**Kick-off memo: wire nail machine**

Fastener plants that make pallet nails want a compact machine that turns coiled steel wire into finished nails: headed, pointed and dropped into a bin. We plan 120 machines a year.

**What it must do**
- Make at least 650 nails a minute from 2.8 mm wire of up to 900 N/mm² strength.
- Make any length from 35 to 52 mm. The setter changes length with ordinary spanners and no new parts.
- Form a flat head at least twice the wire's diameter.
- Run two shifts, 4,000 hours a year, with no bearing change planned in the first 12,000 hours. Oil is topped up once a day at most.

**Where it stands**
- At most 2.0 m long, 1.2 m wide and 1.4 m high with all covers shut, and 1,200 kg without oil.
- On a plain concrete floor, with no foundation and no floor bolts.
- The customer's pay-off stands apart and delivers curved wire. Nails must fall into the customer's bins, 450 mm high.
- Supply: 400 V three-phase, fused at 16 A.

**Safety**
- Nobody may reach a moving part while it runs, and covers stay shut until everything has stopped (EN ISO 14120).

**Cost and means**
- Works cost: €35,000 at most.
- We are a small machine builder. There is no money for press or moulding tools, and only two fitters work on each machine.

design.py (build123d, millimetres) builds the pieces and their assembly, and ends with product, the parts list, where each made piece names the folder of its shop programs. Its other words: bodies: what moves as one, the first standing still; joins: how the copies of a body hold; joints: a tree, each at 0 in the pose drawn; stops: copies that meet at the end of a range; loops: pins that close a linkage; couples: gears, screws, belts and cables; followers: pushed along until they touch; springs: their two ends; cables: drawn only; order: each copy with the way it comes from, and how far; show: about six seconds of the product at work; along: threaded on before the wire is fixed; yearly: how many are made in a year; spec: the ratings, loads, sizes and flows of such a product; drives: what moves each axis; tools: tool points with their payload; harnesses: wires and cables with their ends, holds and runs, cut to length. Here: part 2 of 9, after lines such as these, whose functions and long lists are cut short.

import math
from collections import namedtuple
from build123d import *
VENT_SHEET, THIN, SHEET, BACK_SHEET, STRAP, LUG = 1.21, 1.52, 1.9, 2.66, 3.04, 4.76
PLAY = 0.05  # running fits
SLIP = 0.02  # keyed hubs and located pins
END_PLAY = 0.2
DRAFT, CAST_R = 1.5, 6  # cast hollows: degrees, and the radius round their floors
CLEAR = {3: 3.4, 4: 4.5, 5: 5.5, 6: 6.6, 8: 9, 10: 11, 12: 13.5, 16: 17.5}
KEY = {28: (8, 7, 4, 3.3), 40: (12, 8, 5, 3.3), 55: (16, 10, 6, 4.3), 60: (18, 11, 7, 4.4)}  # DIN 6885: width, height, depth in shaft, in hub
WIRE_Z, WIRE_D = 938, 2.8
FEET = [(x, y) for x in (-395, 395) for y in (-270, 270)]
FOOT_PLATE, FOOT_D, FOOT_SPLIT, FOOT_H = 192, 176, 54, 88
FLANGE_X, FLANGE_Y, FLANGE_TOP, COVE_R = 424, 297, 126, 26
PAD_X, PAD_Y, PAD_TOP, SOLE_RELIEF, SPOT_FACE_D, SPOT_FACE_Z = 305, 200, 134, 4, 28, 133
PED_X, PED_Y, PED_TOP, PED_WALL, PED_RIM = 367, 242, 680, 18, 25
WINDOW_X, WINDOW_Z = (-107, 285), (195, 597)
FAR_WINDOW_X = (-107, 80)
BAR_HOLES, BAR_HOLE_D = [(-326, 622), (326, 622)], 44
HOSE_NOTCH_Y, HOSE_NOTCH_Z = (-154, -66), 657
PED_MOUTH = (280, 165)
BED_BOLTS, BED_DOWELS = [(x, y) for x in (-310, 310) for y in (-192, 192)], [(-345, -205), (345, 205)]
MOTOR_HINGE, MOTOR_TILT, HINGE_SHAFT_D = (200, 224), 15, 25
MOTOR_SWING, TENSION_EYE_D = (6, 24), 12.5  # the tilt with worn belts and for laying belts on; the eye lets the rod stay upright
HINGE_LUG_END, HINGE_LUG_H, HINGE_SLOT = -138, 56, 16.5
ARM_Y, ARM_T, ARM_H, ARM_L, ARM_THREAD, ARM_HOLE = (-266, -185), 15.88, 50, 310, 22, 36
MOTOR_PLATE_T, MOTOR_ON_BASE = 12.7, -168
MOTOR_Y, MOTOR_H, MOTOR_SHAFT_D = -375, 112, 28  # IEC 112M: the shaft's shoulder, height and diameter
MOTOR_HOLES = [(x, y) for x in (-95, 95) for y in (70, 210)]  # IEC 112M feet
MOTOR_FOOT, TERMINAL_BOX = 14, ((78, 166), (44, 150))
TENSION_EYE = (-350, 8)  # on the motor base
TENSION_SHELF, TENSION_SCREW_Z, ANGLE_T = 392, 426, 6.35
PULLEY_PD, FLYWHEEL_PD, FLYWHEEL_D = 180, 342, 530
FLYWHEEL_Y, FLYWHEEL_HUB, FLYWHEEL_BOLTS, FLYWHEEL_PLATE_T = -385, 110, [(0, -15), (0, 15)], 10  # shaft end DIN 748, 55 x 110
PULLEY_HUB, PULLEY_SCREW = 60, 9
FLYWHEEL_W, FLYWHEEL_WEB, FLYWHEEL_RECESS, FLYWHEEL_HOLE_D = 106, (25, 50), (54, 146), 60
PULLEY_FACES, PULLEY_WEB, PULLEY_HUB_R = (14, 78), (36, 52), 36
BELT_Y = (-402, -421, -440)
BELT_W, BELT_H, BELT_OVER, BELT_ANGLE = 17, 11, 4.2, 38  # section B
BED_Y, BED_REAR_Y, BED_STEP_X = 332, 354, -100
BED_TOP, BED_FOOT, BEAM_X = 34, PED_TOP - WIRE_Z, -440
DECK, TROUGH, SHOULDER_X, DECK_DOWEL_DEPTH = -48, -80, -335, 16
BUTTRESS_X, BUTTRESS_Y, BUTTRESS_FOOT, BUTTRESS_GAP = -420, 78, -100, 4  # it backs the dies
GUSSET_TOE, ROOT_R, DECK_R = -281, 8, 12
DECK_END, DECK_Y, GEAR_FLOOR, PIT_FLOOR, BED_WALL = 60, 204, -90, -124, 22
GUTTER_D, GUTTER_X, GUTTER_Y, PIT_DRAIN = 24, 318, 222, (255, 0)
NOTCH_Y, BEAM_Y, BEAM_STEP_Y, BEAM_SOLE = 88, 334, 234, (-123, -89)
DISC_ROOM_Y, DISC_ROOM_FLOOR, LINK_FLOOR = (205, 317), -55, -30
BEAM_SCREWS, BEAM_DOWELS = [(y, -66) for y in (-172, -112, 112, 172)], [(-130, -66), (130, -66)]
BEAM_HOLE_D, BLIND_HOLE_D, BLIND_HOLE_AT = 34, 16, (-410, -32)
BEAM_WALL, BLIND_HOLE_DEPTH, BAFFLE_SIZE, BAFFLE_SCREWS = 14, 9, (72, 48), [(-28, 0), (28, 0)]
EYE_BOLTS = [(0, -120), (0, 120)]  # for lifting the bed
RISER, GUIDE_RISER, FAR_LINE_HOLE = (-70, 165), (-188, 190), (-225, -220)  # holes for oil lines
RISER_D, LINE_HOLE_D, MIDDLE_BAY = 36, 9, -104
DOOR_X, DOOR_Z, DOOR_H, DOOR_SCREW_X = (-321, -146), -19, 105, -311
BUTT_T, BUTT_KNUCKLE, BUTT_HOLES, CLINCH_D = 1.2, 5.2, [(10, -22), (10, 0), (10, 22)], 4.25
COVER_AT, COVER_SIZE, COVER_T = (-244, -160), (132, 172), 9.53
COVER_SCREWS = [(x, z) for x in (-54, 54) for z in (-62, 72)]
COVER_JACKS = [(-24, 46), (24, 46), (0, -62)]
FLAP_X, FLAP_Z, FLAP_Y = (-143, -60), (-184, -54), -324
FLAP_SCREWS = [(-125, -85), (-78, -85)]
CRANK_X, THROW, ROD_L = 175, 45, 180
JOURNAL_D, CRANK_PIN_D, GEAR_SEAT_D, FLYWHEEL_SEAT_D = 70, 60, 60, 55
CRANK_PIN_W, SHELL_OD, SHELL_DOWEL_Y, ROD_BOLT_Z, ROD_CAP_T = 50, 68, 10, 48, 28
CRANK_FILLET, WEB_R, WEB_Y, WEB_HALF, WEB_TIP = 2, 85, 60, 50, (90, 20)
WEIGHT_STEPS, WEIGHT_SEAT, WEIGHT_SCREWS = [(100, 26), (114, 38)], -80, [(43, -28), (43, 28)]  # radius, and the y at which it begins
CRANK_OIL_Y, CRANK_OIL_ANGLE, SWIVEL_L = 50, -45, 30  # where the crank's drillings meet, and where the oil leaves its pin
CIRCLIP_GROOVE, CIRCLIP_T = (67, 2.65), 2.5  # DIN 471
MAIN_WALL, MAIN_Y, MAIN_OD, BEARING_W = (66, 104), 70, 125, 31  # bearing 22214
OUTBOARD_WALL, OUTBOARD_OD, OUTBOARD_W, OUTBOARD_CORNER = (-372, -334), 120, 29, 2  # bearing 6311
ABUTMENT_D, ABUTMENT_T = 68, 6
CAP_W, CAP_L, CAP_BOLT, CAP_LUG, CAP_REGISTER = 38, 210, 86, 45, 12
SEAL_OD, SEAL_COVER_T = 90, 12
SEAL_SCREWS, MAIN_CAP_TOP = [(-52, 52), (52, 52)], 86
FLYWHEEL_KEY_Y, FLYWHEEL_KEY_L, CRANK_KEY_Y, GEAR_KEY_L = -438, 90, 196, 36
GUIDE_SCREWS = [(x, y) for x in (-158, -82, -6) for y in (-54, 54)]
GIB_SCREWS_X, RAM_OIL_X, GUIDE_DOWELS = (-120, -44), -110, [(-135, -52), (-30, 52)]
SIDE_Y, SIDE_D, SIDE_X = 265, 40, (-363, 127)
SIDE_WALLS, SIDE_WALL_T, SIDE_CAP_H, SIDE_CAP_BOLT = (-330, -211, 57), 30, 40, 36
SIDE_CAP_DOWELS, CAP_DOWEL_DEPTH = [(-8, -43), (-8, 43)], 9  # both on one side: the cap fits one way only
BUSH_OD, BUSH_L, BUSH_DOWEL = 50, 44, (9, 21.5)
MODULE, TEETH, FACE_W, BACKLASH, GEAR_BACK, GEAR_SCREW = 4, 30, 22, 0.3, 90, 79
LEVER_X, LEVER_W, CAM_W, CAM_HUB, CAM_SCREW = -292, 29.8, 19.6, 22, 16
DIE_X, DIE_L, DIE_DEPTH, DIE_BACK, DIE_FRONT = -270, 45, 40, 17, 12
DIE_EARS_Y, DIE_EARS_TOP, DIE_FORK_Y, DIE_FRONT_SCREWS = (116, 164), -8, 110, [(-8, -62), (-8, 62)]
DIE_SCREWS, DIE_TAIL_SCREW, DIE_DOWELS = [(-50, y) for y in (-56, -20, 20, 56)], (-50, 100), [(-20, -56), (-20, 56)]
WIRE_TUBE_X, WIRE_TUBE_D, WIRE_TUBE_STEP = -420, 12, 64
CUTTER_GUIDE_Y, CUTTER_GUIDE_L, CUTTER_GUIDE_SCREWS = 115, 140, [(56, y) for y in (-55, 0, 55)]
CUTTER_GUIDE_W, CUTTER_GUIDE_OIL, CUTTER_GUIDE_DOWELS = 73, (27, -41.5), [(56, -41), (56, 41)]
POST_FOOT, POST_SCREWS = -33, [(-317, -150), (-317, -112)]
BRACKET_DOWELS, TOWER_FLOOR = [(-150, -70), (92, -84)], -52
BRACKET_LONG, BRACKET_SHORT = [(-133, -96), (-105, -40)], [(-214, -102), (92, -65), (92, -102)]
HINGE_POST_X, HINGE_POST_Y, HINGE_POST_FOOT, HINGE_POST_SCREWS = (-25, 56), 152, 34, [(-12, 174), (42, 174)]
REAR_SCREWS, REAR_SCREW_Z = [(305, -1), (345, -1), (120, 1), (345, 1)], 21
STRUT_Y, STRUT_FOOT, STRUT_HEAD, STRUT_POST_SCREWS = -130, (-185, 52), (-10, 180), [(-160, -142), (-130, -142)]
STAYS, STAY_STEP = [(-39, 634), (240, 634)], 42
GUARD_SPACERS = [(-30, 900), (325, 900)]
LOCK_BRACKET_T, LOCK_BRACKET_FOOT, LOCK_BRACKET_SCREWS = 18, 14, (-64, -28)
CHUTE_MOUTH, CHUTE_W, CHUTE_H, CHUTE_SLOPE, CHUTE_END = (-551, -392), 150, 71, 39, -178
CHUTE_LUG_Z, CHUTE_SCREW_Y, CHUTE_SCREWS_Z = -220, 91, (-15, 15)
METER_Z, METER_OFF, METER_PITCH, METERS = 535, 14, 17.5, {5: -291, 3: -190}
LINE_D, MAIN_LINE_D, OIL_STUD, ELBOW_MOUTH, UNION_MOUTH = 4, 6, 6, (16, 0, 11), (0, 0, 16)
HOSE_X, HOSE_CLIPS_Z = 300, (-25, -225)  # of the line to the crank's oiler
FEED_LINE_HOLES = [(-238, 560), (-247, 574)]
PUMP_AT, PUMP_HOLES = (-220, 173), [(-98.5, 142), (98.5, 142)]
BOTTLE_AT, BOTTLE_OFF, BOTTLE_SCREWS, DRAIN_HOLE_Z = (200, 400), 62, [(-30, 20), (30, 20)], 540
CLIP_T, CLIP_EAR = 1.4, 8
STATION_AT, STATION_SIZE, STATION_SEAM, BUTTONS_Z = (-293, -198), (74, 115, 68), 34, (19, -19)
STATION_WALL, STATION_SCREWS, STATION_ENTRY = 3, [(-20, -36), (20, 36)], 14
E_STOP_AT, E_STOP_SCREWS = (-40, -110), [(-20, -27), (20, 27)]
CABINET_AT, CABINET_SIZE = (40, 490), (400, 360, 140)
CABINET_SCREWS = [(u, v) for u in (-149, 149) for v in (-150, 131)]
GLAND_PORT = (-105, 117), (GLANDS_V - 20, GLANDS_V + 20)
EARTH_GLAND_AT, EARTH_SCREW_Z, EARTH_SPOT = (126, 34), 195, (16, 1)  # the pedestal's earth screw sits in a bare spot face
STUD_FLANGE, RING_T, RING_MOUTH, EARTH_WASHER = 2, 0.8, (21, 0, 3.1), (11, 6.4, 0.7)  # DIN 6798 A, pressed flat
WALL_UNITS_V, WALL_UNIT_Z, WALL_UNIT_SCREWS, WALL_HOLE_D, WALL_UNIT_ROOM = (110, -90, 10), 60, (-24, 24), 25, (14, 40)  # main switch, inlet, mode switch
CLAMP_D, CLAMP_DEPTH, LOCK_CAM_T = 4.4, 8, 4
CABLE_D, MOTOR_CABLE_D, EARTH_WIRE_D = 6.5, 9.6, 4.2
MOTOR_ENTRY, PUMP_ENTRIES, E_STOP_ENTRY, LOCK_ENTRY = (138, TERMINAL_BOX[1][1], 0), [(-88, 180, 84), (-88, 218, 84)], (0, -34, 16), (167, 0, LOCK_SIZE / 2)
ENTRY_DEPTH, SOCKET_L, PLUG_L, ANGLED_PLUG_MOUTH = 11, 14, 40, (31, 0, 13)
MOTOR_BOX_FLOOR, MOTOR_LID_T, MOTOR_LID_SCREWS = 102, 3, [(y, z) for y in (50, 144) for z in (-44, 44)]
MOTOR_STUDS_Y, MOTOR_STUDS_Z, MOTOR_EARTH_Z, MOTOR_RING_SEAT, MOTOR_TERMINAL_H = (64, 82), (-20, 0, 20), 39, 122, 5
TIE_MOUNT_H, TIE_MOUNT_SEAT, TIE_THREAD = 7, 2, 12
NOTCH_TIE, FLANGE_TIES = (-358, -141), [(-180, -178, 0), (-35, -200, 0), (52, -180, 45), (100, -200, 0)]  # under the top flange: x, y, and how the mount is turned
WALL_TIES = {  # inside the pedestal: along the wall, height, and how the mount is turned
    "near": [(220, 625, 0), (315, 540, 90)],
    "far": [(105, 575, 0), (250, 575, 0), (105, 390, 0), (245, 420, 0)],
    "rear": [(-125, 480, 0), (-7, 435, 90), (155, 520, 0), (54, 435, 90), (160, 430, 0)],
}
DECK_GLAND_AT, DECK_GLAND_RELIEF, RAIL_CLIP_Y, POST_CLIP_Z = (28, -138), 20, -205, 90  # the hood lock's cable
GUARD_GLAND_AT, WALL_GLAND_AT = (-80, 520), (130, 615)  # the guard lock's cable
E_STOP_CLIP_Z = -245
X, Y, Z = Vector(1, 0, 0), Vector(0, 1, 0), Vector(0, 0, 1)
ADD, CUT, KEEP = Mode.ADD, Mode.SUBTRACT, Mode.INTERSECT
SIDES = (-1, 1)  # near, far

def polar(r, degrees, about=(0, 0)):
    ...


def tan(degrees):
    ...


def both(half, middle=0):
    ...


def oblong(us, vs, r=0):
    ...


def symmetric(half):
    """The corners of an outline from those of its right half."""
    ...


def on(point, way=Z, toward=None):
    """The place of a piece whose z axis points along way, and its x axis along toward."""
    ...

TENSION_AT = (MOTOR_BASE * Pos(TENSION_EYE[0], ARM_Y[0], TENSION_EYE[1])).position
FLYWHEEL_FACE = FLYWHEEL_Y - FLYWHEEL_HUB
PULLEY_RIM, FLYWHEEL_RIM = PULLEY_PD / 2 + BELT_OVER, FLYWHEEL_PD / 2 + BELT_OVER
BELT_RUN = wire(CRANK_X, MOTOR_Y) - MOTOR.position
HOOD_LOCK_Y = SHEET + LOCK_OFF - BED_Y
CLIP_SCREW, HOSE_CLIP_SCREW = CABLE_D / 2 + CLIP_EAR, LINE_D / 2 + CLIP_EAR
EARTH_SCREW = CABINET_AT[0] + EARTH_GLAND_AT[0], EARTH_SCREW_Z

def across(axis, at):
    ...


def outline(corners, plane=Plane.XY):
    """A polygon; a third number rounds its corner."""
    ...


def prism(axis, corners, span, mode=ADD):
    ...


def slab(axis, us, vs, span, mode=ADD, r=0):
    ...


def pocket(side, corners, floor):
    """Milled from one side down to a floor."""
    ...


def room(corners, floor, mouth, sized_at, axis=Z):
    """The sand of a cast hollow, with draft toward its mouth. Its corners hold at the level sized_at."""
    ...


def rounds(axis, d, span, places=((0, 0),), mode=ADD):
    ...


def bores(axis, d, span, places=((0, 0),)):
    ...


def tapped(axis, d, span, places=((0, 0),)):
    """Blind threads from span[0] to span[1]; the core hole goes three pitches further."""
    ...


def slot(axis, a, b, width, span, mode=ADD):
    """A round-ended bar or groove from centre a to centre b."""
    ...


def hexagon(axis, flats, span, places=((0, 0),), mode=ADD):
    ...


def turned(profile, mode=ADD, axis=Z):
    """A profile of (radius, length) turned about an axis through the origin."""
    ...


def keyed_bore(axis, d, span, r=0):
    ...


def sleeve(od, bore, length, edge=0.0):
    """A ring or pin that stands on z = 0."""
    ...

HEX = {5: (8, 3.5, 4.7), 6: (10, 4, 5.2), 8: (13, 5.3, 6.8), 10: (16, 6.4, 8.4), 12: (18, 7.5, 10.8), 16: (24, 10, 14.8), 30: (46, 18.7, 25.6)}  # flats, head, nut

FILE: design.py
def make_oil_elbow(outlet=3):
    """M8 x 1 into the port, a 4 mm line toward +x."""
    mouth, _, z = ELBOW_MOUTH
    with BuildPart() as elbow:
        rounds(Z, 8, (-OIL_STUD, 0))
        slab(Z, both(5.5), both(5.5), (0, z + 6), r=1.5)
        rounds(X, 8, (0, mouth), [(0, z)])
        hexagon(X, 9, (mouth - 7, mouth), [(0, z)])
        bores(Z, outlet, (-OIL_STUD, z + 1))
        bores(X, LINE_D, (-2, mouth), [(0, z)])
    return elbow.part


def make_swivel_rotor():
    """M8 x 1 into the crank's end"""
    with BuildPart() as rotor:
        rounds(Z, 8, (-8, 0))
        hexagon(Z, 14, (0, 5))
        rounds(Z, 7, (5, 18))
        bores(Z, 3, (-8, 18))
    return rotor.part


def make_swivel_housing():
    with BuildPart() as housing:
        turned([(3.52, 5.2), (7.5, 5.2), (7.5, 22), (5, 24), (5, SWIVEL_L), (LINE_D / 2, SWIVEL_L), (LINE_D / 2, 18.2), (3.52, 18.2)])
    return housing.part


def make_oil_union():
    """M8 x 1 into the port, a 4 mm line toward +z."""
    mouth = UNION_MOUTH[2]
    with BuildPart() as union:
        rounds(Z, 8, (-OIL_STUD, mouth))
        hexagon(Z, 10, (0, 5))
        hexagon(Z, 9, (mouth - 7, mouth))
        bores(Z, 3, (-OIL_STUD, mouth))
        bores(Z, LINE_D, (4, mouth))
    return union.part


def make_drain_union():
    """M14 x 1.5 into the port, a 10 mm pipe toward +z."""
    with BuildPart() as union:
        rounds(Z, 14, (-10, 12))
        for span in ((0, 7), (11, 26)):
            hexagon(Z, 19, span)
        bores(Z, 7.5, (-10, 11))
        bores(Z, 10, (11, 26))
    return union.part


GLAND = {12: (8, 15, 21, 17), 20: (9, 25, 27, 26)}  # thread's length, flats, height, the nut's flats


def make_gland(d, bore):
    """Drawn tightened on its cable."""
    length, flats, height, _ = GLAND[d]
    with BuildPart() as gland:
        turned([(0, -length), (d / 2, -length), (d / 2, height, 2), (0, height)])
        for span in ((0, 4), (8, height - 4)):
            hexagon(Z, flats, span)
        bores(Z, bore, (-length, height))
    return gland.part


def make_gland_nut(d):
    with BuildPart() as nut:
        hexagon(Z, GLAND[d][3], (0, 5))
        bores(Z, d, (0, 5))
    return nut.part


def make_wall_bushing():
    """It snaps into the sheet that lies under z = 0."""
    r = WALL_HOLE_D / 2
    with BuildPart() as bushing:
        turned([(r - 1.5, -THIN - 2, 1), (r + 2, -THIN - 2), (r + 2, -THIN), (r, -THIN), (r, 0), (r + 0.4, 0), (r - 0.5, 6), (r - 1.5, 6)])
        for axis in (X, Y):
            slab(axis, both(1), (-THIN, 6), both(r + 1), CUT)
    return bushing.part


def make_socket(pins):
    """M12 male, A-coded; it is screwed into a switch's cable entry."""
    floor = SOCKET_L - 9
    with BuildPart() as socket:
        rounds(Z, 12, (-8, SOCKET_L))
        hexagon(Z, 15, (0, 4))
        bores(Z, 8.2, (floor, SOCKET_L))
        rounds(Z, 1 if pins == 4 else 0.8, (floor, floor + 6), [polar(2.5, 45 + 90 * k) for k in range(4)] if pins == 4 else [(0, 0), *(polar(2.75, 360 * k / 7) for k in range(7))])
    return socket.part


def make_plug():
    """M12 female, moulded on its cable; the socket's mouth lies on z = 0."""
    with BuildPart() as plug:
        turned([(6, -8), (7.5, -8), (7.5, 5), (6.5, 5), (6.5, 26), (4.5, PLUG_L), (CABLE_D / 2, PLUG_L), (CABLE_D / 2, PLUG_L - 2), (0, PLUG_L - 2), (0, 0), (6, 0)])
    return plug.part


def make_angled_plug():
    """The same, angled so that it comes off in front of the hinge rail; the cable leaves toward +x."""
    mouth, _, z = ANGLED_PLUG_MOUTH
    with BuildPart() as plug:
        turned([(6, -8), (7.5, -8), (7.5, 4), (6.5, 4), (6.5, z + 7, 2), (0, z + 7), (0, 0), (6, 0)])
        rounds(X, 9, (0, mouth), [(0, z)])
        bores(X, CABLE_D, (mouth - 2, mouth), [(0, z)])
    return plug.part


def make_tie_mount():
    """A saddle for cables along x; the tie passes under its two bridges and over the screw."""
    with BuildPart() as mount:
        slab(Z, both(8), both(12), (0, TIE_MOUNT_H), r=2)
        slab(Y, both(2.8), (TIE_MOUNT_H - 3.3, TIE_MOUNT_H - 1.3), both(12), CUT)
        bores(Z, 10.5, (TIE_MOUNT_SEAT, TIE_MOUNT_H))
        bores(Z, CLEAR[5], (0, TIE_MOUNT_SEAT))
    return mount.part


def make_deck_grommet():
    """It keeps the lines off the hole's edges, and its collar keeps spent oil out of the pedestal."""
    r, low = RISER_D / 2, MIDDLE_BAY - DECK
    with BuildPart() as grommet:
        turned([(r - 2, low - 8), (r - 0.5, low - 8), (r + 0.9, low), (r, low), (r, 0), (r + 4, 0), (r + 4, 8, 2), (r - 2, 8, 2)])
    return grommet.part


def make_line_grommet():
    r = LINE_HOLE_D / 2 + 0.5  # its hole squeezes it by a sixth
    with BuildPart() as grommet:
        turned([(2, -10), (r - 1, -10), (r, -8), (r, 0), (r + 1, 0), (r + 1, 2, 1), (2, 2)])
    return grommet.part


def make_clip(d):
    """A P-clip; the line runs along x."""
    middle = [(0, d / 2 + CLIP_T)]
    with BuildPart() as clip:
        rounds(X, d + 2 * CLIP_T, both(6), middle)
        slab(Z, both(6), (0, d / 2 + CLIP_EAR + 6), (0, 2 * CLIP_T))
        bores(X, d, both(6), middle)
        bores(Z, CLEAR[5], (0, 2 * CLIP_T), [(0, d / 2 + CLIP_EAR)])
    return clip.part


def make_earth_stud():
    with BuildPart() as weld_stud:
        rounds(Z, 11, (0, STUD_FLANGE))
        rounds(Z, 6, (STUD_FLANGE, STUD_FLANGE + 12))
    return weld_stud.part


def make_ring_terminal(d):
    """The wire leaves toward +x."""
    mouth, _, z = RING_MOUTH
    with BuildPart() as terminal:
        rounds(Z, 2 * d, (0, RING_T))
        slab(Z, (0, 11), both(2.5), (0, RING_T))
        rounds(X, 6, (9, mouth), [(0, z)])
        bores(X, CLAMP_D, (11, mouth), [(0, z)])
        bores(Z, d + 0.4, (0, 1))
    return terminal.part


# ================================================================ pedestal and belt drive
AIR_VALVE = Rot(0, 0, 207) * on((FOOT_D / 2, 0, 28), X)


def make_isolator_base():
    with BuildPart() as base:
        slab(Z, both(FOOT_PLATE / 2), both(FOOT_PLATE / 2), (0, 7), r=3)
        bores(Z, 14, (0, 7), [(x, y) for x in both(76) for y in both(76)])
        turned([(FOOT_D / 2 - 4, 7), (FOOT_D / 2, 7), (FOOT_D / 2, FOOT_SPLIT), (FOOT_D / 2 - 4, FOOT_SPLIT)])
        with Locations(AIR_VALVE):
            Cylinder(4, 10, mode=CUT)
    return base.part


def make_isolator_valve():
    with BuildPart() as valve:
        turned([(0, -5), (4, -5), (4, 6), (5, 6), (5, 14, 1.5), (0, 14)])
        hexagon(Z, 12, (0, 4))
    return valve.part


def make_isolator_ring():
    r = FOOT_D / 2
    with BuildPart() as ring:
        turned([(r, 7), (r + 5, 7), (r + 3, 19, 2), (r, 19)])
    return ring.part


def make_isolator_cap():
    r = FOOT_D / 2 + 1
    with BuildPart() as cap:
        turned([(0, FOOT_SPLIT), (r, FOOT_SPLIT), (r, 75, 5), (48, FOOT_H), (6, FOOT_H), (6, 156), (4, 157), (4, 166), (0, 166)])
    return cap.part


def pedestal_side(wall, flange, top=FLANGE_TOP):
    """The outside from the flange's edge, through the cove, to the foot of the wall."""
    return [(flange, top), (wall, top + 3, COVE_R)]


def pedestal_outside(top):
    with BuildPart() as outside:
        for axis, wall, flange, mode in ((X, PED_Y, FLANGE_Y, ADD), (Y, PED_X, FLANGE_X, KEEP)):
            prism(axis, symmetric([(flange, FOOT_H), *pedestal_side(wall, flange, top), (wall, PED_TOP)]), both(2 * FLANGE_X), mode)
    return outside.part


def pedestal_pad(sx, sy):
    return [(sx * x, sy * y) for x, y in ((PAD_X - 4, PAD_Y), (FLANGE_X, PAD_Y + 4), (FLANGE_X, FLANGE_Y), (PAD_X, FLANGE_Y))]


def pedestal_room():
    """The inside, less the lug that carries the motor's hinge"""
    with BuildPart() as sand:
        slab(Z, both(PED_X - PED_WALL), both(PED_Y - PED_WALL), (0, PED_TOP - PED_RIM), r=12)
        fillet(sand.edges().group_by(Axis.Z)[-1], CAST_R)
        slab(Y, (MOTOR_HINGE[0] - HINGE_LUG_H / 2, PED_X), both(HINGE_LUG_H / 2, MOTOR_HINGE[1]), (-PED_Y, HINGE_LUG_END), CUT, 10)
        fillet(sand.edges(Select.NEW), CAST_R)
        slab(Z, *map(both, PED_MOUTH), (PED_TOP - PED_RIM, PED_TOP + 90), r=40)
    return sand.part


PEDESTAL_POCKETS = [
    (-Z, oblong(both(PAD_X), both(FLANGE_Y + 40), 25), FOOT_H + SOLE_RELIEF),  # it stands on its corners
    (-Z, oblong(both(FLANGE_X + 40), both(PAD_Y), 25), FOOT_H + SOLE_RELIEF),
    (Z, oblong((-PED_X - 20, 20 - PED_MOUTH[0]), HOSE_NOTCH_Y, 10), HOSE_NOTCH_Z),
]
HINGE_FORK = oblong(both(36, MOTOR_HINGE[0]), both(HINGE_LUG_H, MOTOR_HINGE[1])), both(HINGE_SLOT / 2, ARM_Y[1])


def make_pedestal():
    near, far, rear = (-PED_Y, PED_WALL - PED_Y), (PED_Y - PED_WALL, PED_Y), (PED_X - PED_WALL, PED_X)
    with BuildPart() as pedestal:
        for sx in SIDES:
            for sy in SIDES:
                prism(Z, pedestal_pad(sx, sy), (FOOT_H, PED_TOP))
        add(pedestal_outside(PAD_TOP), mode=KEEP)
        add(pedestal_outside(FLANGE_TOP))
        add(pedestal_room(), mode=CUT)
        slab(Y, WINDOW_X, WINDOW_Z, near, CUT, 22)
        slab(Y, FAR_WINDOW_X, WINDOW_Z, far, CUT, 22)
        slab(X, *([at + v for v in span] for at, span in zip(CABINET_AT, GLAND_PORT)), rear, CUT, 15)
        for cut in PEDESTAL_POCKETS:
            pocket(*cut)
        prism(Y, *HINGE_FORK, CUT)
        bores(Y, BAR_HOLE_D, both(PED_Y), BAR_HOLES)
        bores(Y, HINGE_SHAFT_D, (-PED_Y, 0), [MOTOR_HINGE])
        bores(Z, CLEAR[12], (FOOT_H, SPOT_FACE_Z), FEET)
        bores(Z, SPOT_FACE_D, (SPOT_FACE_Z, PAD_TOP + COVE_R), FEET)
        bores(Z, CLEAR[16], (PED_TOP - PED_RIM, PED_TOP), BED_BOLTS)
        bores(Z, 12, (PED_TOP - 16, PED_TOP), BED_DOWELS)
        bores(Y, 10, near, [(TENSION_AT.X, TENSION_SCREW_Z)])
        bores(Y, 8, near, STAYS)
        bores(Y, 7, near, FEED_LINE_HOLES)
        bores(Y, 5, both(PED_Y), [(x + s * METER_PITCH / 2, METER_Z) for x in METERS.values() for s in SIDES])
        for axis, wall, ties in zip((Y, Y, X), (near, far, rear), WALL_TIES.values()):
            bores(axis, 5, wall, [tie[:2] for tie in ties])
        bores(Y, 12, near, [WALL_GLAND_AT])  # M12 x 1.5
        tapped(Z, 5, (HOSE_NOTCH_Z, HOSE_NOTCH_Z - TIE_THREAD), [NOTCH_TIE])
        bores(Z, 5, (PED_TOP - PED_RIM, PED_TOP), [tie[:2] for tie in FLANGE_TIES])
        bores(Y, 6, far, [(at[0] + x, at[1] + z) for at, holes in ((PUMP_AT, PUMP_HOLES), (BOTTLE_AT, BOTTLE_SCREWS)) for x, z in holes])
        bores(Y, 12, far, [(BOTTLE_AT[0], DRAIN_HOLE_Z)])
        bores(X, 6, rear, [EARTH_SCREW, *((CABINET_AT[0] + u, CABINET_AT[1] + v) for u, v in CABINET_SCREWS)])
        bores(X, EARTH_SPOT[0], (PED_X - EARTH_SPOT[1], PED_X), [EARTH_SCREW])
    return pedestal.part


def make_motor_arm():
    with BuildPart() as arm:
        slab(Y, (-ARM_L, 0), both(ARM_H / 2), both(ARM_T / 2))
        rounds(Y, ARM_H, both(ARM_T / 2))
        bores(Y, HINGE_SHAFT_D, both(ARM_T))
        bores(Y, 5, both(ARM_T), [(ARM_HOLE - ARM_L, TENSION_EYE[1])])
        bores(Z, 8, (0, ARM_H))  # set screw
        tapped(X, 10, (-ARM_L, ARM_THREAD - ARM_L), [(0, TENSION_EYE[1])])
    return arm.part


def make_motor_plate():
    """IEC 112M base; the origin lies under the motor shaft's shoulder."""
    with BuildPart() as plate:
        slab(Z, both(137), (55, 250), (0, MOTOR_PLATE_T), r=3)
        bores(Z, 10, (0, MOTOR_PLATE_T), MOTOR_HOLES)
    return plate.part


def make_motor_hinge_shaft():
    return sleeve(HINGE_SHAFT_D - PLAY, 0, 145, 1.5)


def make_tension_rod():
    with BuildPart() as rod:
        turned([(0, -17), (8, -17), (9, -16), (9, 14), (6, 17), (6, 135), (5, 136), (0, 136)])
        with Locations(Rot(0, 90 + MOTOR_TILT, 0) * Pos((TENSION_EYE_D - 10) / 2, 0, 0)):  # the belts pull the screw against its top
            Cylinder(TENSION_EYE_D / 2, 40, mode=CUT)
    return rod.part


def make_tension_bracket():
    with BuildPart() as bracket:
        prism(X, [(0, 0), (0, 50.8), (-ANGLE_T, 50.8), (-ANGLE_T, ANGLE_T), (-63.5, ANGLE_T), (-63.5, 0)], both(18))
        bores(Y, CLEAR[10], (-ANGLE_T, 0), [(0, TENSION_SCREW_Z - TENSION_SHELF)])
        bores(Z, CLEAR[12], (0, ANGLE_T), [(0, ARM_Y[0] + PED_Y)])
    return bracket.part


def make_motor_housing():
    """IEC 112M B3 with its terminal box at the side; the origin is the shaft's shoulder, and the shaft points to -y."""
    sole = (-MOTOR_H, MOTOR_FOOT - MOTOR_H)
    with BuildPart() as housing:
        turned([(15.1, 1), (45, 1), (45, 12), (100, 12, 8), (100, 30), (94, 30), (94, 250), (110, 250), (110, 340, 12), (0, 340), (0, 325), (15.1, 325),
                (15.1, 225), (55, 225), (55, 55), (15.1, 55)], axis=Y)
        with BuildSketch(across(Y, 250)):
            with PolarLocations(99, 33, -30, 240, endpoint=True):
                Rectangle(22, 3.5)
        extrude(amount=220)  # cooling fins
        for s in SIDES:
            prism(Y, [(s * 58, sole[0]), (s * 113, sole[0]), (s * 113, sole[1]), (s * 80, sole[1]), (s * 72, -55), (s * 58, -55)], (50, 230))
        bores(Z, 12, sole, MOTOR_HOLES)
        (root, top), (front, rear) = TERMINAL_BOX
        slab(X, (front, rear), both(53), (root, top - MOTOR_LID_T), r=8)
        slab(X, (front + ENTRY_DEPTH, rear - ENTRY_DEPTH), both(49), (MOTOR_BOX_FLOOR, top), CUT, 4)
        rounds(X, 12, (MOTOR_BOX_FLOOR, MOTOR_RING_SEAT), [(MOTOR_STUDS_Y[0], MOTOR_EARTH_Z)])
        bores(X, 5, (MOTOR_RING_SEAT - 12, MOTOR_RING_SEAT), [(MOTOR_STUDS_Y[0], MOTOR_EARTH_Z)])
        bores(X, 4, (top - 14, top), MOTOR_LID_SCREWS)
        bores(Y, 20, (MOTOR_ENTRY[1] - ENTRY_DEPTH, MOTOR_ENTRY[1]), [MOTOR_ENTRY[::2]])
        for r in (35, 57, 79):
            turned([(r, 335), (r + 11, 335), (r + 11, 340), (r, 340)], CUT, Y)  # air grille
    return housing.part


def make_motor_board():
    """It carries the terminals"""
    with BuildPart() as board:
        slab(X, (MOTOR_STUDS_Y[0] - 8, MOTOR_STUDS_Y[1] + 8), both(30), (MOTOR_BOX_FLOOR, MOTOR_RING_SEAT - MOTOR_TERMINAL_H), r=3)
    return board.part


def make_motor_terminal():
    """Two M5 studs and their link, in delta for 400 V; the cable's ring lies on z = 0"""
    studs, (flats, _, nut_h) = [(MOTOR_STUDS_Y[0] - MOTOR_STUDS_Y[1], 0), (0, 0)], HEX[5]
    with BuildPart() as terminal:
        rounds(Z, 5, (0, 10), studs)
        slot(Z, *studs, 10, (-1, 0))
        hexagon(Z, flats, (-MOTOR_TERMINAL_H, -1), studs)
        hexagon(Z, flats, (0, nut_h), studs[:1])
    return terminal.part


def make_motor_box_lid():
    span = (TERMINAL_BOX[0][1] - MOTOR_LID_T, TERMINAL_BOX[0][1])
    with BuildPart() as lid:
        slab(X, TERMINAL_BOX[1], both(53), span, r=8)
        bores(X, CLEAR[4], span, MOTOR_LID_SCREWS)
    return lid.part


def make_motor_shaft():
    r, (width, height, depth, _) = MOTOR_SHAFT_D / 2, KEY[MOTOR_SHAFT_D]
    with BuildPart() as shaft:
        turned([(0, -60), (r - 1, -60), (r, -59), (r, 0), (15, 0), (15, 65), (52, 65), (52, 215), (15, 215), (15, 320), (0, 320)], axis=Y)
        slot(X, (-51, 0), (-9, 0), width, (r - depth, r - depth + height))  # key
    return shaft.part


def belt_grooves(rim, face_y):
    """Their sections, on a wheel whose z counts from face_y."""
    root = BELT_W / 2 - 15 * tan(BELT_ANGLE / 2)
    return [[(rim, z - BELT_W / 2), (rim, z + BELT_W / 2), (rim - 15, z + root), (rim - 15, z - root)] for z in sorted(abs(face_y - y) for y in BELT_Y)]


def wheel_recess(hub, web, rim):
    """The cast hollow between the edge of a hub and that of a rim, both as (radius, length), down to the web's face."""
    return [hub, (hub[0] + abs(web - hub[1]) * tan(2 * DRAFT), web, CAST_R), (rim[0] - abs(web - rim[1]) * tan(2 * DRAFT), web, CAST_R), rim]


def make_motor_pulley():
    (near, far), hub, inner = PULLEY_FACES, PULLEY_HUB_R, PULLEY_RIM - 25
    with BuildPart() as pulley:
        turned([(0, 0), *wheel_recess((hub, 0), PULLEY_WEB[0], (inner, near)), (PULLEY_RIM, near), (PULLEY_RIM, far),
                *wheel_recess((hub, PULLEY_HUB), PULLEY_WEB[1], (inner, far))[::-1], (0, PULLEY_HUB)])
        for groove in belt_grooves(PULLEY_RIM, MOTOR_Y):
            turned(groove, CUT)
        keyed_bore(Z, MOTOR_SHAFT_D, (0, PULLEY_HUB))
        bores(X, 8, (0, 40), [(0, PULLEY_SCREW)])
    return pulley.part


FLYWHEEL_TREAD = [(FLYWHEEL_D / 2 - 2, 0), (FLYWHEEL_D / 2, 2), (FLYWHEEL_D / 2, 40), (FLYWHEEL_D / 2 - 2, 42), (FLYWHEEL_RIM, 42), (FLYWHEEL_RIM, FLYWHEEL_W)]
FLYWHEEL_HOLES = [polar(100, 45 + 90 * k) for k in range(4)]  # for a sling, and for turning by hand


def make_flywheel():
    """Its outer face lies on z = 0; the belts run on the side next to the bearing."""
    hub, inner = FLYWHEEL_RECESS
    with BuildPart() as wheel:
        turned([(0, 0), *wheel_recess((hub, 0), FLYWHEEL_WEB[0], (inner, 0)), *FLYWHEEL_TREAD,
                *wheel_recess((hub, FLYWHEEL_HUB), FLYWHEEL_WEB[1], (inner, FLYWHEEL_W))[::-1], (0, FLYWHEEL_HUB)])
        for groove in belt_grooves(FLYWHEEL_RIM, FLYWHEEL_FACE):
            turned(groove, CUT)
        bores(Z, FLYWHEEL_HOLE_D, FLYWHEEL_WEB, FLYWHEEL_HOLES)
        keyed_bore(Z, FLYWHEEL_SEAT_D, (0, FLYWHEEL_HUB))
    return wheel.part


def make_flywheel_plate():
    with BuildPart() as plate:
        add(sleeve(80, 0, FLYWHEEL_PLATE_T, 1))
        bores(Z, CLEAR[10], (0, FLYWHEEL_PLATE_T), FLYWHEEL_BOLTS)
    return plate.part


def make_belt():
    """The motor pulley turns about z, the flywheel about a point on +x."""
    span, r1, r2 = BELT_RUN.length, PULLEY_PD / 2, FLYWHEEL_PD / 2
    angle = math.degrees(math.acos((r1 - r2) / span))
    a, b = polar(r1, angle), polar(r2, angle, (span, 0))
    low = BELT_W / 2 - BELT_H * tan(BELT_ANGLE / 2)
    with BuildPart() as belt:
        with BuildLine() as pitch_line:
            Line(a, b)
            ThreePointArc(b, (span + r2, 0), (b[0], -b[1]))
            Line((b[0], -b[1]), (a[0], -a[1]))
            ThreePointArc((a[0], -a[1]), (-r1, 0), a)
        section = Plane(origin=a, x_dir=polar(1, angle), z_dir=polar(1, angle - 90))
        sweep(outline([(BELT_OVER, -BELT_W / 2), (BELT_OVER, BELT_W / 2), (BELT_OVER - BELT_H, low), (BELT_OVER - BELT_H, -low)], section), pitch_line.wire())
    return belt.part


# ================================================================ bed
BED_END = PED_X - BED_WALL
FRONT_WALL, MIDDLE_WALL, REAR_WALL = (both(SIDE_WALL_T / 2, x) for x in SIDE_WALLS)
BED_PLAN = [(x, y) for y, x in symmetric([(BED_Y, -PED_X), (BED_Y, BED_STEP_X), (BED_REAR_Y, BED_STEP_X), (BED_REAR_Y, PED_X)])]
OUTBOARD_BOSS = [(CRANK_X + x, z, r) for x, z, r in symmetric([(CAP_L / 2, -110, 50), (CAP_L / 2, BED_TOP, 0)])]
BUTTRESS = symmetric([(BUTTRESS_Y, BUTTRESS_FOOT, 10), (BUTTRESS_Y, BED_TOP, 0)])

ROOT_FILLET = [(SHOULDER_X, DECK, ROOT_R), (SHOULDER_X + 2 * ROOT_R, DECK), (SHOULDER_X + 2 * ROOT_R, DECK + 2 * ROOT_R), (SHOULDER_X, DECK + 2 * ROOT_R)]
BED_POCKETS = [
    (Z, oblong((SHOULDER_X, DECK_END), both(DECK_Y), DECK_R), DECK + ROOT_R),
    (Z, oblong((SHOULDER_X + ROOT_R, DECK_END), both(DECK_Y), DECK_R), DECK),
    (Z, oblong((DIE_X, -182), both(42), 10), DECK - 40),  # the nails fall through
    (Z, oblong(both(LEVER_W / 2 + 1, LEVER_X), (DIE_FORK_Y, DECK_Y + 10), 8), DECK - 3),  # under the grip lever's hub; its oil runs off to the trough
    (Z, oblong((40, CRANK_X + 118), both(DECK_Y), 10), CAP_REGISTER),
    *((Z, oblong(both(CAP_L / 2, CRANK_X), ys, 10), 0) for ys in (both(MAIN_WALL[1] + 30), (-400, -310))),  # registers of the crank's caps
    *(cut for s in SIDES for cut in (
        *((Z, oblong(xs, (s * 185, s * (SIDE_Y + 50)), 10), 0) for xs in ((-PED_X - 15, -172), (20, 95))),  # seats of the side caps
        (Z, oblong(both(96, CRANK_X), (s * MAIN_WALL[1], s * 130), 10), GEAR_FLOOR + 4),  # face for the seal cover
        (s * Y, oblong((-300, -180), (-66, 60), 10), s * (SIDE_Y + 50)),  # behind the door
        (s * Y, oblong((-300, MIDDLE_WALL[0]), (-66, 60), 10), s * 295),  # through to the cam and the cutter rod
        (-X, oblong([s * y for y in DISC_ROOM_Y], (DISC_ROOM_FLOOR, 60), 10), FRONT_WALL[0]),
    )),
    (-X, oblong(both(CHUTE_W / 2 + 5), (BED_FOOT - 20, BEAM_SOLE[0]), 8), SHOULDER_X),  # the chute passes
    (-Y, oblong(both(40, COVER_AT[0]), (-205, -128), 12), -300),  # behind the cover
    (-Y, oblong(FLAP_X, FLAP_Z, 12), FLAP_Y),
    (-Y, oblong((FLAP_X[0] + 12, FLAP_X[1] - 12), (FLAP_Z[0] + 12, -114), 10), -300),  # hand hole to the oil lines
]


def bed_bays(mouth):
    """The hollows from below, between two long ribs and two cross ribs."""
    inner, outer, boss = MAIN_WALL[1], BED_Y - BED_WALL, both(30, BED_BOLTS[-1][1])
    bays = [(oblong((-BED_END, 38), both(86), 16), DECK - 28), (oblong((DECK_END, BED_END), both(MAIN_WALL[0] + 10), 16), PIT_FLOOR - 20),
            (oblong((-PED_X - 40, -172), (PED_Y, BED_Y + 40), 16), -180)]  # the far corner is drawn in to the pedestal
    for s in SIDES:
        for end, rib in ((-BED_END, -172), (BED_END, 70)):
            nose = math.copysign(280, end)
            beyond = [(nose, boss[1], 16), (rib, boss[1], 16)] if s > 0 > end else [(nose, boss[1], 20), (end, boss[1], 14), (end, outer, 16), (rib, outer, 16)]
            bays.append(([(x, s * y, r) for x, y, r in ((rib, inner, 16), (end, inner, 16), (end, boss[0], 14), (nose, boss[0], 20), *beyond)], -114))
        bays.append((oblong((-152, 50), (s * inner, s * outer), 16), MIDDLE_BAY))
    front, *others = [room(corners, roof, mouth, BED_FOOT) for corners, roof in bays]
    toe = GUSSET_TOE, bays[0][1]
    with BuildPart() as sand:
        add(front)
        prism(Y, [toe, (-PED_X, toe[1]), (-PED_X, toe[1] - (PED_X + GUSSET_TOE) * tan(CHUTE_SLOPE))], both(inner), CUT)  # gusset under the dies, over the chute
    return [sand.part, *others]


def bed_rooms(mouth):
    """The troughs of the side shafts, the gear rooms and the crank pit. Gutters lead the spent oil from one to the next."""
    with BuildPart() as sand:
        add(room(oblong((DECK_END - 4, BED_END), both(MAIN_WALL[0]), 12), PIT_FLOOR, mouth, 0))
        for s in SIDES:
            add(room(oblong((FRONT_WALL[1], MIDDLE_WALL[0]), (s * 194, s * 314), 10), TROUGH, mouth, -40))
            add(room(oblong((MIDDLE_WALL[1], REAR_WALL[0]), (s * 190, s * 295), 10), TROUGH, mouth, -40))
            add(room(oblong((REAR_WALL[1], BED_END), (s * (MAIN_WALL[1] + 6), s * BED_Y), 12), GEAR_FLOOR, mouth, -40))
            rounds(X, GUTTER_D, (FRONT_WALL[1] + 15, REAR_WALL[1] + 15), [(s * GUTTER_Y, TROUGH + 7)])
        rounds(Y, GUTTER_D, both(300), [(GUTTER_X, GEAR_FLOOR + 7)])
    return sand.part


def bed_bores():
    crank = [(CRANK_X, 0)]
    bores(Y, MAIN_OD, both(MAIN_WALL[1]), crank)
    bores(Y, OUTBOARD_OD, (OUTBOARD_WALL[0], -320), crank)
    for s in SIDES:
        bores(X, BUSH_OD, (FRONT_WALL[0], REAR_WALL[1] + 5), [(s * SIDE_Y, 0)])
        bores(X, 9, (FRONT_WALL[0], FRONT_WALL[1] + 5), [(s * GUTTER_Y, DISC_ROOM_FLOOR + 6)])  # oil drain
        bores(Z, RISER_D, (MIDDLE_BAY, DECK), [(RISER[0], s * RISER[1])])
        bores(Z, LINE_HOLE_D, (-125, DECK), [(GUIDE_RISER[0], s * GUIDE_RISER[1])])
    bores(Y, LINE_HOLE_D, (PED_Y - 26, PED_Y + 5), [FAR_LINE_HOLE])
    bores(Z, 14, (PIT_FLOOR - 20, PIT_FLOOR), [PIT_DRAIN])  # M14 x 1.5
    bores(Z, 12, (DECK - ENTRY_DEPTH, DECK), [DECK_GLAND_AT])  # M12 x 1.5
    bores(Z, DECK_GLAND_RELIEF, (MIDDLE_BAY - 10, DECK - ENTRY_DEPTH), [DECK_GLAND_AT])  # the cable hangs clear of its edge
    bores(X, WIRE_TUBE_D, (-PED_X, SHOULDER_X))
    bores(X, WIRE_TUBE_D + 4, (BUTTRESS_X, -PED_X))
    bores(X, 10, (-PED_X, 16 - PED_X), BEAM_DOWELS)
    bores(Z, 12, (BED_FOOT, BED_FOOT + 16), BED_DOWELS)
    bores(Z, 5, (-CAP_DOWEL_DEPTH, 0), [(wall + x, s * SIDE_Y + y) for wall in SIDE_WALLS for s in SIDES for x, y in SIDE_CAP_DOWELS])
    bores(Z, 10, (DECK - DECK_DOWEL_DEPTH, DECK), GUIDE_DOWELS + [(DIE_X + x, y) for x, y in DIE_DOWELS])
    bores(Z, 6, (DECK - DECK_DOWEL_DEPTH, DECK), [(DIE_X + x, s * CUTTER_GUIDE_Y + y) for s in SIDES for x, y in CUTTER_GUIDE_DOWELS])


def bed_threads():
    tapped(Z, 16, (BED_FOOT, BED_FOOT + 30), BED_BOLTS)
    tapped(Z, 16, (0, -30), [(CRANK_X + x, y) for x in both(CAP_BOLT) for y in (*both(sum(MAIN_WALL) / 2), sum(OUTBOARD_WALL) / 2)])
    tapped(Z, 16, (DECK, DECK - 28), EYE_BOLTS)
    tapped(Z, 10, (0, -23), [(x, y) for x in SIDE_WALLS for s in SIDES for y in both(SIDE_CAP_BOLT, s * SIDE_Y)])
    tapped(Z, 10, (DECK, DECK - 24), GUIDE_SCREWS + [(DIE_X + x, y) for x, y in (*DIE_SCREWS, DIE_TAIL_SCREW)])
    cutter_guides = [(DIE_X + x, s * CUTTER_GUIDE_Y + y) for s in SIDES for x, y in CUTTER_GUIDE_SCREWS]
    tapped(Z, 8, (DECK, DECK - 18), cutter_guides + POST_SCREWS + STRUT_POST_SCREWS + [(x, s * y) for s in SIDES for x, y in HINGE_POST_SCREWS])
    tapped(Z, 6, (BED_TOP, BED_TOP - 14), [(x, HOOD_LOCK_Y) for x in LOCK_BRACKET_SCREWS])
    tapped(X, 12, (-PED_X, 23 - PED_X), BEAM_SCREWS)
    tapped(X, 6, (-PED_X, 15 - PED_X), [(y, CHUTE_LUG_Z + z) for y in both(CHUTE_SCREW_Y) for z in CHUTE_SCREWS_Z])
    tapped(X, 4, (-PED_X, 10 - PED_X), [(STATION_AT[0] - u, STATION_AT[1] + v) for u, v in STATION_SCREWS])
    tapped(Y, 12, (-BED_Y, 22 - BED_Y), [(COVER_AT[0] + x, COVER_AT[1] + z) for x, z in COVER_SCREWS])
    for s in SIDES:
        bores(Y, 8, (s * BED_Y, s * (BED_Y - 24)), [(DOOR_SCREW_X, DOOR_Z)])
        tapped(Y, 3, (s * BED_Y, s * (BED_Y - 7)), [(DOOR_X[1] + x, DOOR_Z + z) for x, z in BUTT_HOLES])
        tapped(Y, 6, (s * BED_REAR_Y, s * (BED_REAR_Y - 13)), [(x, REAR_SCREW_Z) for x, side in REAR_SCREWS if side == s])
    tapped(Y, 5, (FLAP_Y, FLAP_Y + 10), FLAP_SCREWS)
    tapped(Y, 5, (BED_REAR_Y, BED_REAR_Y - 11), [(E_STOP_AT[0] + CLIP_SCREW, E_STOP_CLIP_Z), *((HOSE_X + HOSE_CLIP_SCREW, z) for z in HOSE_CLIPS_Z)])
    tapped(Y, 8, (-BED_REAR_Y, 15 - BED_REAR_Y), [(x, z - WIRE_Z) for x, z in GUARD_SPACERS])
    tapped(Y, 4, (BED_REAR_Y, BED_REAR_Y - 10), [(E_STOP_AT[0] + x, E_STOP_AT[1] - z) for x, z in E_STOP_SCREWS])


def make_bed():
    with BuildPart() as bed:
        prism(Z, BED_PLAN, (BED_FOOT, BED_TOP))
        prism(Y, OUTBOARD_BOSS, OUTBOARD_WALL)
        prism(X, BUTTRESS, (BUTTRESS_X, -PED_X))
        add([*bed_bays(BED_FOOT - 10), bed_rooms(BED_TOP + 10)], mode=CUT)
        for cut in BED_POCKETS:
            pocket(*cut)
        prism(Y, ROOT_FILLET, both(DECK_Y - DECK_R), CUT)  # rounds the root of the dies' shoulder
        bed_bores()
        bed_threads()
    return bed.part


BEAM = symmetric([(NOTCH_Y, DECK, 10), (NOTCH_Y, BED_TOP), (BEAM_Y, BED_TOP), (BEAM_Y, BEAM_SOLE[1], 3), (BEAM_STEP_Y, BEAM_SOLE[1], 10), (BEAM_STEP_Y, BEAM_SOLE[0], 20)])
LINK_WAY_PLAN = [(BEAM_X - 20, -182), (BEAM_X + 15, -182), (BEAM_X + 15, -230, 8), (-378, -230, 8), (-378, -70), (BEAM_X - 20, -70)]


def beam_rooms(mouth):
    """The hollows for the front ends of the side shafts and for the bed's buttress"""
    floor, middle = BUTTRESS_X - BUTTRESS_GAP, oblong(both(BUTTRESS_Y + BUTTRESS_GAP), (BUTTRESS_FOOT - BUTTRESS_GAP, 0), 10 + BUTTRESS_GAP)
    discs = [room(oblong([s * y for y in DISC_ROOM_Y], (DISC_ROOM_FLOOR, 70), 10), BEAM_X + BEAM_WALL, mouth, BEAM_X + BEAM_WALL, X) for s in SIDES]
    return [*discs, room(middle, floor, mouth, floor, X)]


def make_front_beam():
    span = (BEAM_X, -PED_X)
    with BuildPart() as beam:
        prism(X, BEAM, span)
        add(beam_rooms(10 - PED_X), mode=CUT)
        pocket(Z, LINK_WAY_PLAN, LINK_FLOOR)
        bores(X, BEAM_HOLE_D, span, [(-SIDE_Y, 0)])
        tapped(X, 4, (BEAM_X + BEAM_WALL, BEAM_X + BEAM_WALL - 8), [(y - SIDE_Y, z) for y, z in BAFFLE_SCREWS])
        bores(X, BLIND_HOLE_D, (BEAM_X, BEAM_X + BLIND_HOLE_DEPTH), [(SIDE_Y, 0)])
        for s in SIDES:
            bores(Y, BLIND_HOLE_D, (s * (BEAM_Y - BLIND_HOLE_DEPTH), s * BEAM_Y), [BLIND_HOLE_AT])
        bores(X, CLEAR[12], span, BEAM_SCREWS)
        bores(X, 20, (BEAM_X, BEAM_X + 13), BEAM_SCREWS)
        bores(X, 10, (-PED_X - 16, -PED_X), BEAM_DOWELS)
        bores(X, 8, (BEAM_X, BEAM_X + 16), BRACKET_DOWELS)
        tapped(X, 10, (BEAM_X, BEAM_X + 26), BRACKET_LONG + BRACKET_SHORT)
    return beam.part


def make_beam_baffle():
    """Behind the beam's hole it keeps fingers from the feed crank"""
    with BuildPart() as baffle:
        slab(Z, both(BAFFLE_SIZE[0] / 2), both(BAFFLE_SIZE[1] / 2), (0, SHEET), r=6)
        bores(Z, CLEAR[4], (0, SHEET), BAFFLE_SCREWS)
    return baffle.part


def make_hinge_shim():
    """It lifts the fixed leaf to the door's face"""
    with BuildPart() as shim:
        slab(Z, (-18, -1), both(30), (-SHEET, 0), r=1)
        bores(Z, CLEAR[3], (-SHEET, 0), [(-x, y) for x, y in BUTT_HOLES])
    return shim.part


def make_side_door():
    """The origin lies on the hinge line."""
    with BuildPart() as door:
        slab(Z, (1, DOOR_X[1] - DOOR_X[0]), both(DOOR_H / 2), (0, SHEET), r=2)
        bores(Z, CLEAR[8], (0, SHEET), [(DOOR_X[1] - DOOR_SCREW_X, 0)])
    return door.part


def make_side_cover():
    with BuildPart() as cover:
        slab(Z, both(COVER_SIZE[0] / 2), both(COVER_SIZE[1] / 2), (0, COVER_T), r=2)
        bores(Z, CLEAR[12], (0, COVER_T), COVER_SCREWS)
        bores(Z, 12, (0, COVER_T), COVER_JACKS)
    return cover.part


def make_splash_flap():
    with BuildPart() as flap:
        slab(Y, (FLAP_X[0] + 0.5, FLAP_X[1] - 0.5), (FLAP_Z[0] + 0.5, FLAP_Z[1] - 0.5), (-5, 0), r=12)
        bores(Y, CLEAR[5], (-5, 0), FLAP_SCREWS)
    return flap.part


# ================================================================ crank and ram
def bearing_cap(bore):
    """Its seat is plain, and is honed to size as one bore with the bed's."""
    rounds(Y, MAIN_OD + 52, both(CAP_W / 2))
    slab(Y, both(120), (-120, 0), both(CAP_W), CUT)
    slab(Y, both((CAP_L - SLIP) / 2), (0, CAP_LUG), both(CAP_W / 2))
    bores(Y, bore, both(CAP_W))
    for s in SIDES:
        slab(Y, (s * (CAP_BOLT - 14), s * 120), (CAP_LUG, 120), both(CAP_W), CUT)
    bores(Z, CLEAR[16], (0, CAP_LUG), [(x, 0) for x in both(CAP_BOLT)])


def oil_port(top, bottom, place=(0, 0), axis=Z):
    """M8 x 1, with its drilling."""
    bores(axis, 8, (top - 8, top), [place])
    bores(axis, 7, (top - 11, top), [place])
    bores(axis, 4, (bottom, top), [place])


def make_main_cap():
    with BuildPart() as cap:
        bearing_cap(MAIN_OD)
        tapped(Y, 8, (CAP_W / 2, 2), SEAL_SCREWS)
        slab(Y, both(60), (MAIN_CAP_TOP, 100), both(CAP_W), CUT)
        oil_port(MAIN_CAP_TOP, 0)
    return cap.part


def make_outboard_cap():
    """The outboard bearing's outer ring floats in its seat, and is led by its balls."""
    with BuildPart() as cap:
        bearing_cap(OUTBOARD_OD)
    return cap.part


def make_seal_cover():
    """Between their spigots the two covers locate the main bearings, and so the crank."""
    spigot, r = MAIN_WALL[1] - MAIN_Y - BEARING_W - PLAY, (MAIN_OD - PLAY) / 2
    with BuildPart() as cover:
        turned([(56, -spigot), (r, -spigot), (r, 0), (82, 0), (82, SEAL_COVER_T), (SEAL_OD / 2, SEAL_COVER_T), (SEAL_OD / 2, 2), (40, 2), (40, 0), (56, 0)])
        bores(Z, CLEAR[8], (0, SEAL_COVER_T), SEAL_SCREWS)
    return cover.part


CRANK_END, GEAR_SHOULDER = FLYWHEEL_FACE + 2, SIDE_Y - GEAR_BACK
CRANK_TAIL = GEAR_SHOULDER + 42
OUTBOARD_Y = both(OUTBOARD_W / 2, sum(OUTBOARD_WALL) / 2)
OUTBOARD_SEAT = OUTBOARD_Y[0], OUTBOARD_Y[1] + ABUTMENT_T
WEB = [(x, z) for z, x in symmetric([(WEB_HALF, -WEB_HALF), (WEB_HALF, THROW), WEB_TIP[::-1]])]
PIN_OIL_WAY = (Pos(THROW, 0, 0) * Rot(0, -CRANK_OIL_ANGLE, 0) * Pos(CRANK_PIN_D / 2, 0, 0)).position, Vector(0, CRANK_OIL_Y, 0)
PIN_OIL = PIN_OIL_WAY[1] - PIN_OIL_WAY[0]
CRANK_KEYS = [*((GEAR_SEAT_D, GEAR_KEY_L, y) for y in both(CRANK_KEY_Y)), (FLYWHEEL_SEAT_D, FLYWHEEL_KEY_L, FLYWHEEL_KEY_Y)]  # seat, length, middle


def crank_profile():
    journal, seat, nose, gear = (JOURNAL_D + SLIP) / 2, (GEAR_SEAT_D - SLIP) / 2, (FLYWHEEL_SEAT_D - SLIP) / 2, GEAR_SHOULDER
    groove, (root, width) = MAIN_Y + BEARING_W, CIRCLIP_GROOVE
    half = [(WEB_R, WEB_Y), (41, WEB_Y, 5), (41, MAIN_Y), (journal, MAIN_Y), (journal, groove), (root / 2, groove), (root / 2, groove + width), (journal, groove + width),
            (journal, gear - 5), (journal - 2, gear)]
    return [(0, CRANK_END), (nose - 1.5, CRANK_END), (nose, CRANK_END + 1.5), (nose, OUTBOARD_SEAT[0]),
            *(((FLYWHEEL_SEAT_D + SLIP) / 2, y) for y in OUTBOARD_SEAT), (seat, OUTBOARD_SEAT[1]), (seat, -gear),
            *((r, -y, *rounded) for r, y, *rounded in half[::-1]), *half, (seat, gear), (seat, CRANK_TAIL - 1), (seat - 1, CRANK_TAIL), (0, CRANK_TAIL)]


def crank_gap():
    """The section that is turned away between the webs, about the crank pin."""
    r, (a, b) = (CRANK_PIN_D - PLAY) / 2, both(CRANK_PIN_W / 2)
    return [(r, a, CRANK_FILLET), (2 * WEB_R, a), (2 * WEB_R, b), (r, b, CRANK_FILLET)]


def make_crankshaft():
    with BuildPart() as gap:
        turned(crank_gap(), axis=Y)
    with BuildPart() as shaft:
        turned(crank_profile(), axis=Y)
        with BuildSketch(across(Y, WEB_Y)):
            Circle(2 * WEB_R)
            Polygon(*WEB[::-1], align=None, mode=CUT)
        extrude(amount=2 * WEB_Y, mode=CUT)  # the webs' flats
        with Locations((THROW, 0, 0)):
            add(gap.part, mode=CUT)
        for d, length, y in CRANK_KEYS:
            width, _, depth, _ = KEY[d]
            slot(X, (y - (length - width) / 2, 0), (y + (length - width) / 2, 0), width, (d / 2 - depth, d / 2), CUT)
        tapped(Y, 10, (CRANK_END, CRANK_END + 22), FLYWHEEL_BOLTS)
        tapped(X, 12, (-WEB_HALF, 24 - WEB_HALF), [(s * y, z) for s in SIDES for y, z in WEIGHT_SCREWS])
        bores(Y, 8, (CRANK_TAIL - 10, CRANK_TAIL))  # M8 x 1
        bores(Y, 7, (CRANK_OIL_Y - 8, CRANK_TAIL))
        with Locations(on(PIN_OIL_WAY[1], -PIN_OIL, PIN_OIL.cross(Y))):
            Cylinder(2.5, PIN_OIL.length + 5, align=(Align.CENTER, Align.CENTER, Align.MIN), mode=CUT)
    return shaft.part


def make_counterweight():
    """The pair balances the crank pin, the big end and a good third of what moves to and fro. Its step clears the ram's tail."""
    with BuildPart() as weight:
        for r, y in WEIGHT_STEPS:
            rounds(Y, 2 * r, (y, WEB_Y))
        slab(Y, (0, r), both(r), (0, WEB_Y), CUT)
        slab(Y, both(WEB_HALF), both(WEB_HALF + PLAY), (0, WEB_Y), CUT)
        for z in both(WEB_HALF - 3):  # reliefs for the web's corners
            slot(Y, (3 - WEB_HALF, z), (13 - WEB_HALF, z - math.copysign(10, z)), 16, (0, WEB_Y), CUT)
        bores(X, CLEAR[12], (WEIGHT_SEAT, 0), WEIGHT_SCREWS)
        bores(X, 20, (-r, WEIGHT_SEAT), WEIGHT_SCREWS)
    return weight.part


def make_abutment_ring():
    """The shoulder that a 6311 needs; the crank's own is kept low, so that the gear passes over it."""
    return sleeve(ABUTMENT_D, FLYWHEEL_SEAT_D + 2 * PLAY, ABUTMENT_T, 0.5)


def make_flywheel_spacer():
    """Through it the end plate clamps the outboard bearing against the abutment ring."""
    return sleeve(ABUTMENT_D, FLYWHEEL_SEAT_D + 2 * PLAY, OUTBOARD_SEAT[0] - FLYWHEEL_Y, 0.5)


BIG_END, BIG_END_Z = both((CRANK_PIN_W - END_PLAY) / 2), ROD_BOLT_Z + 11
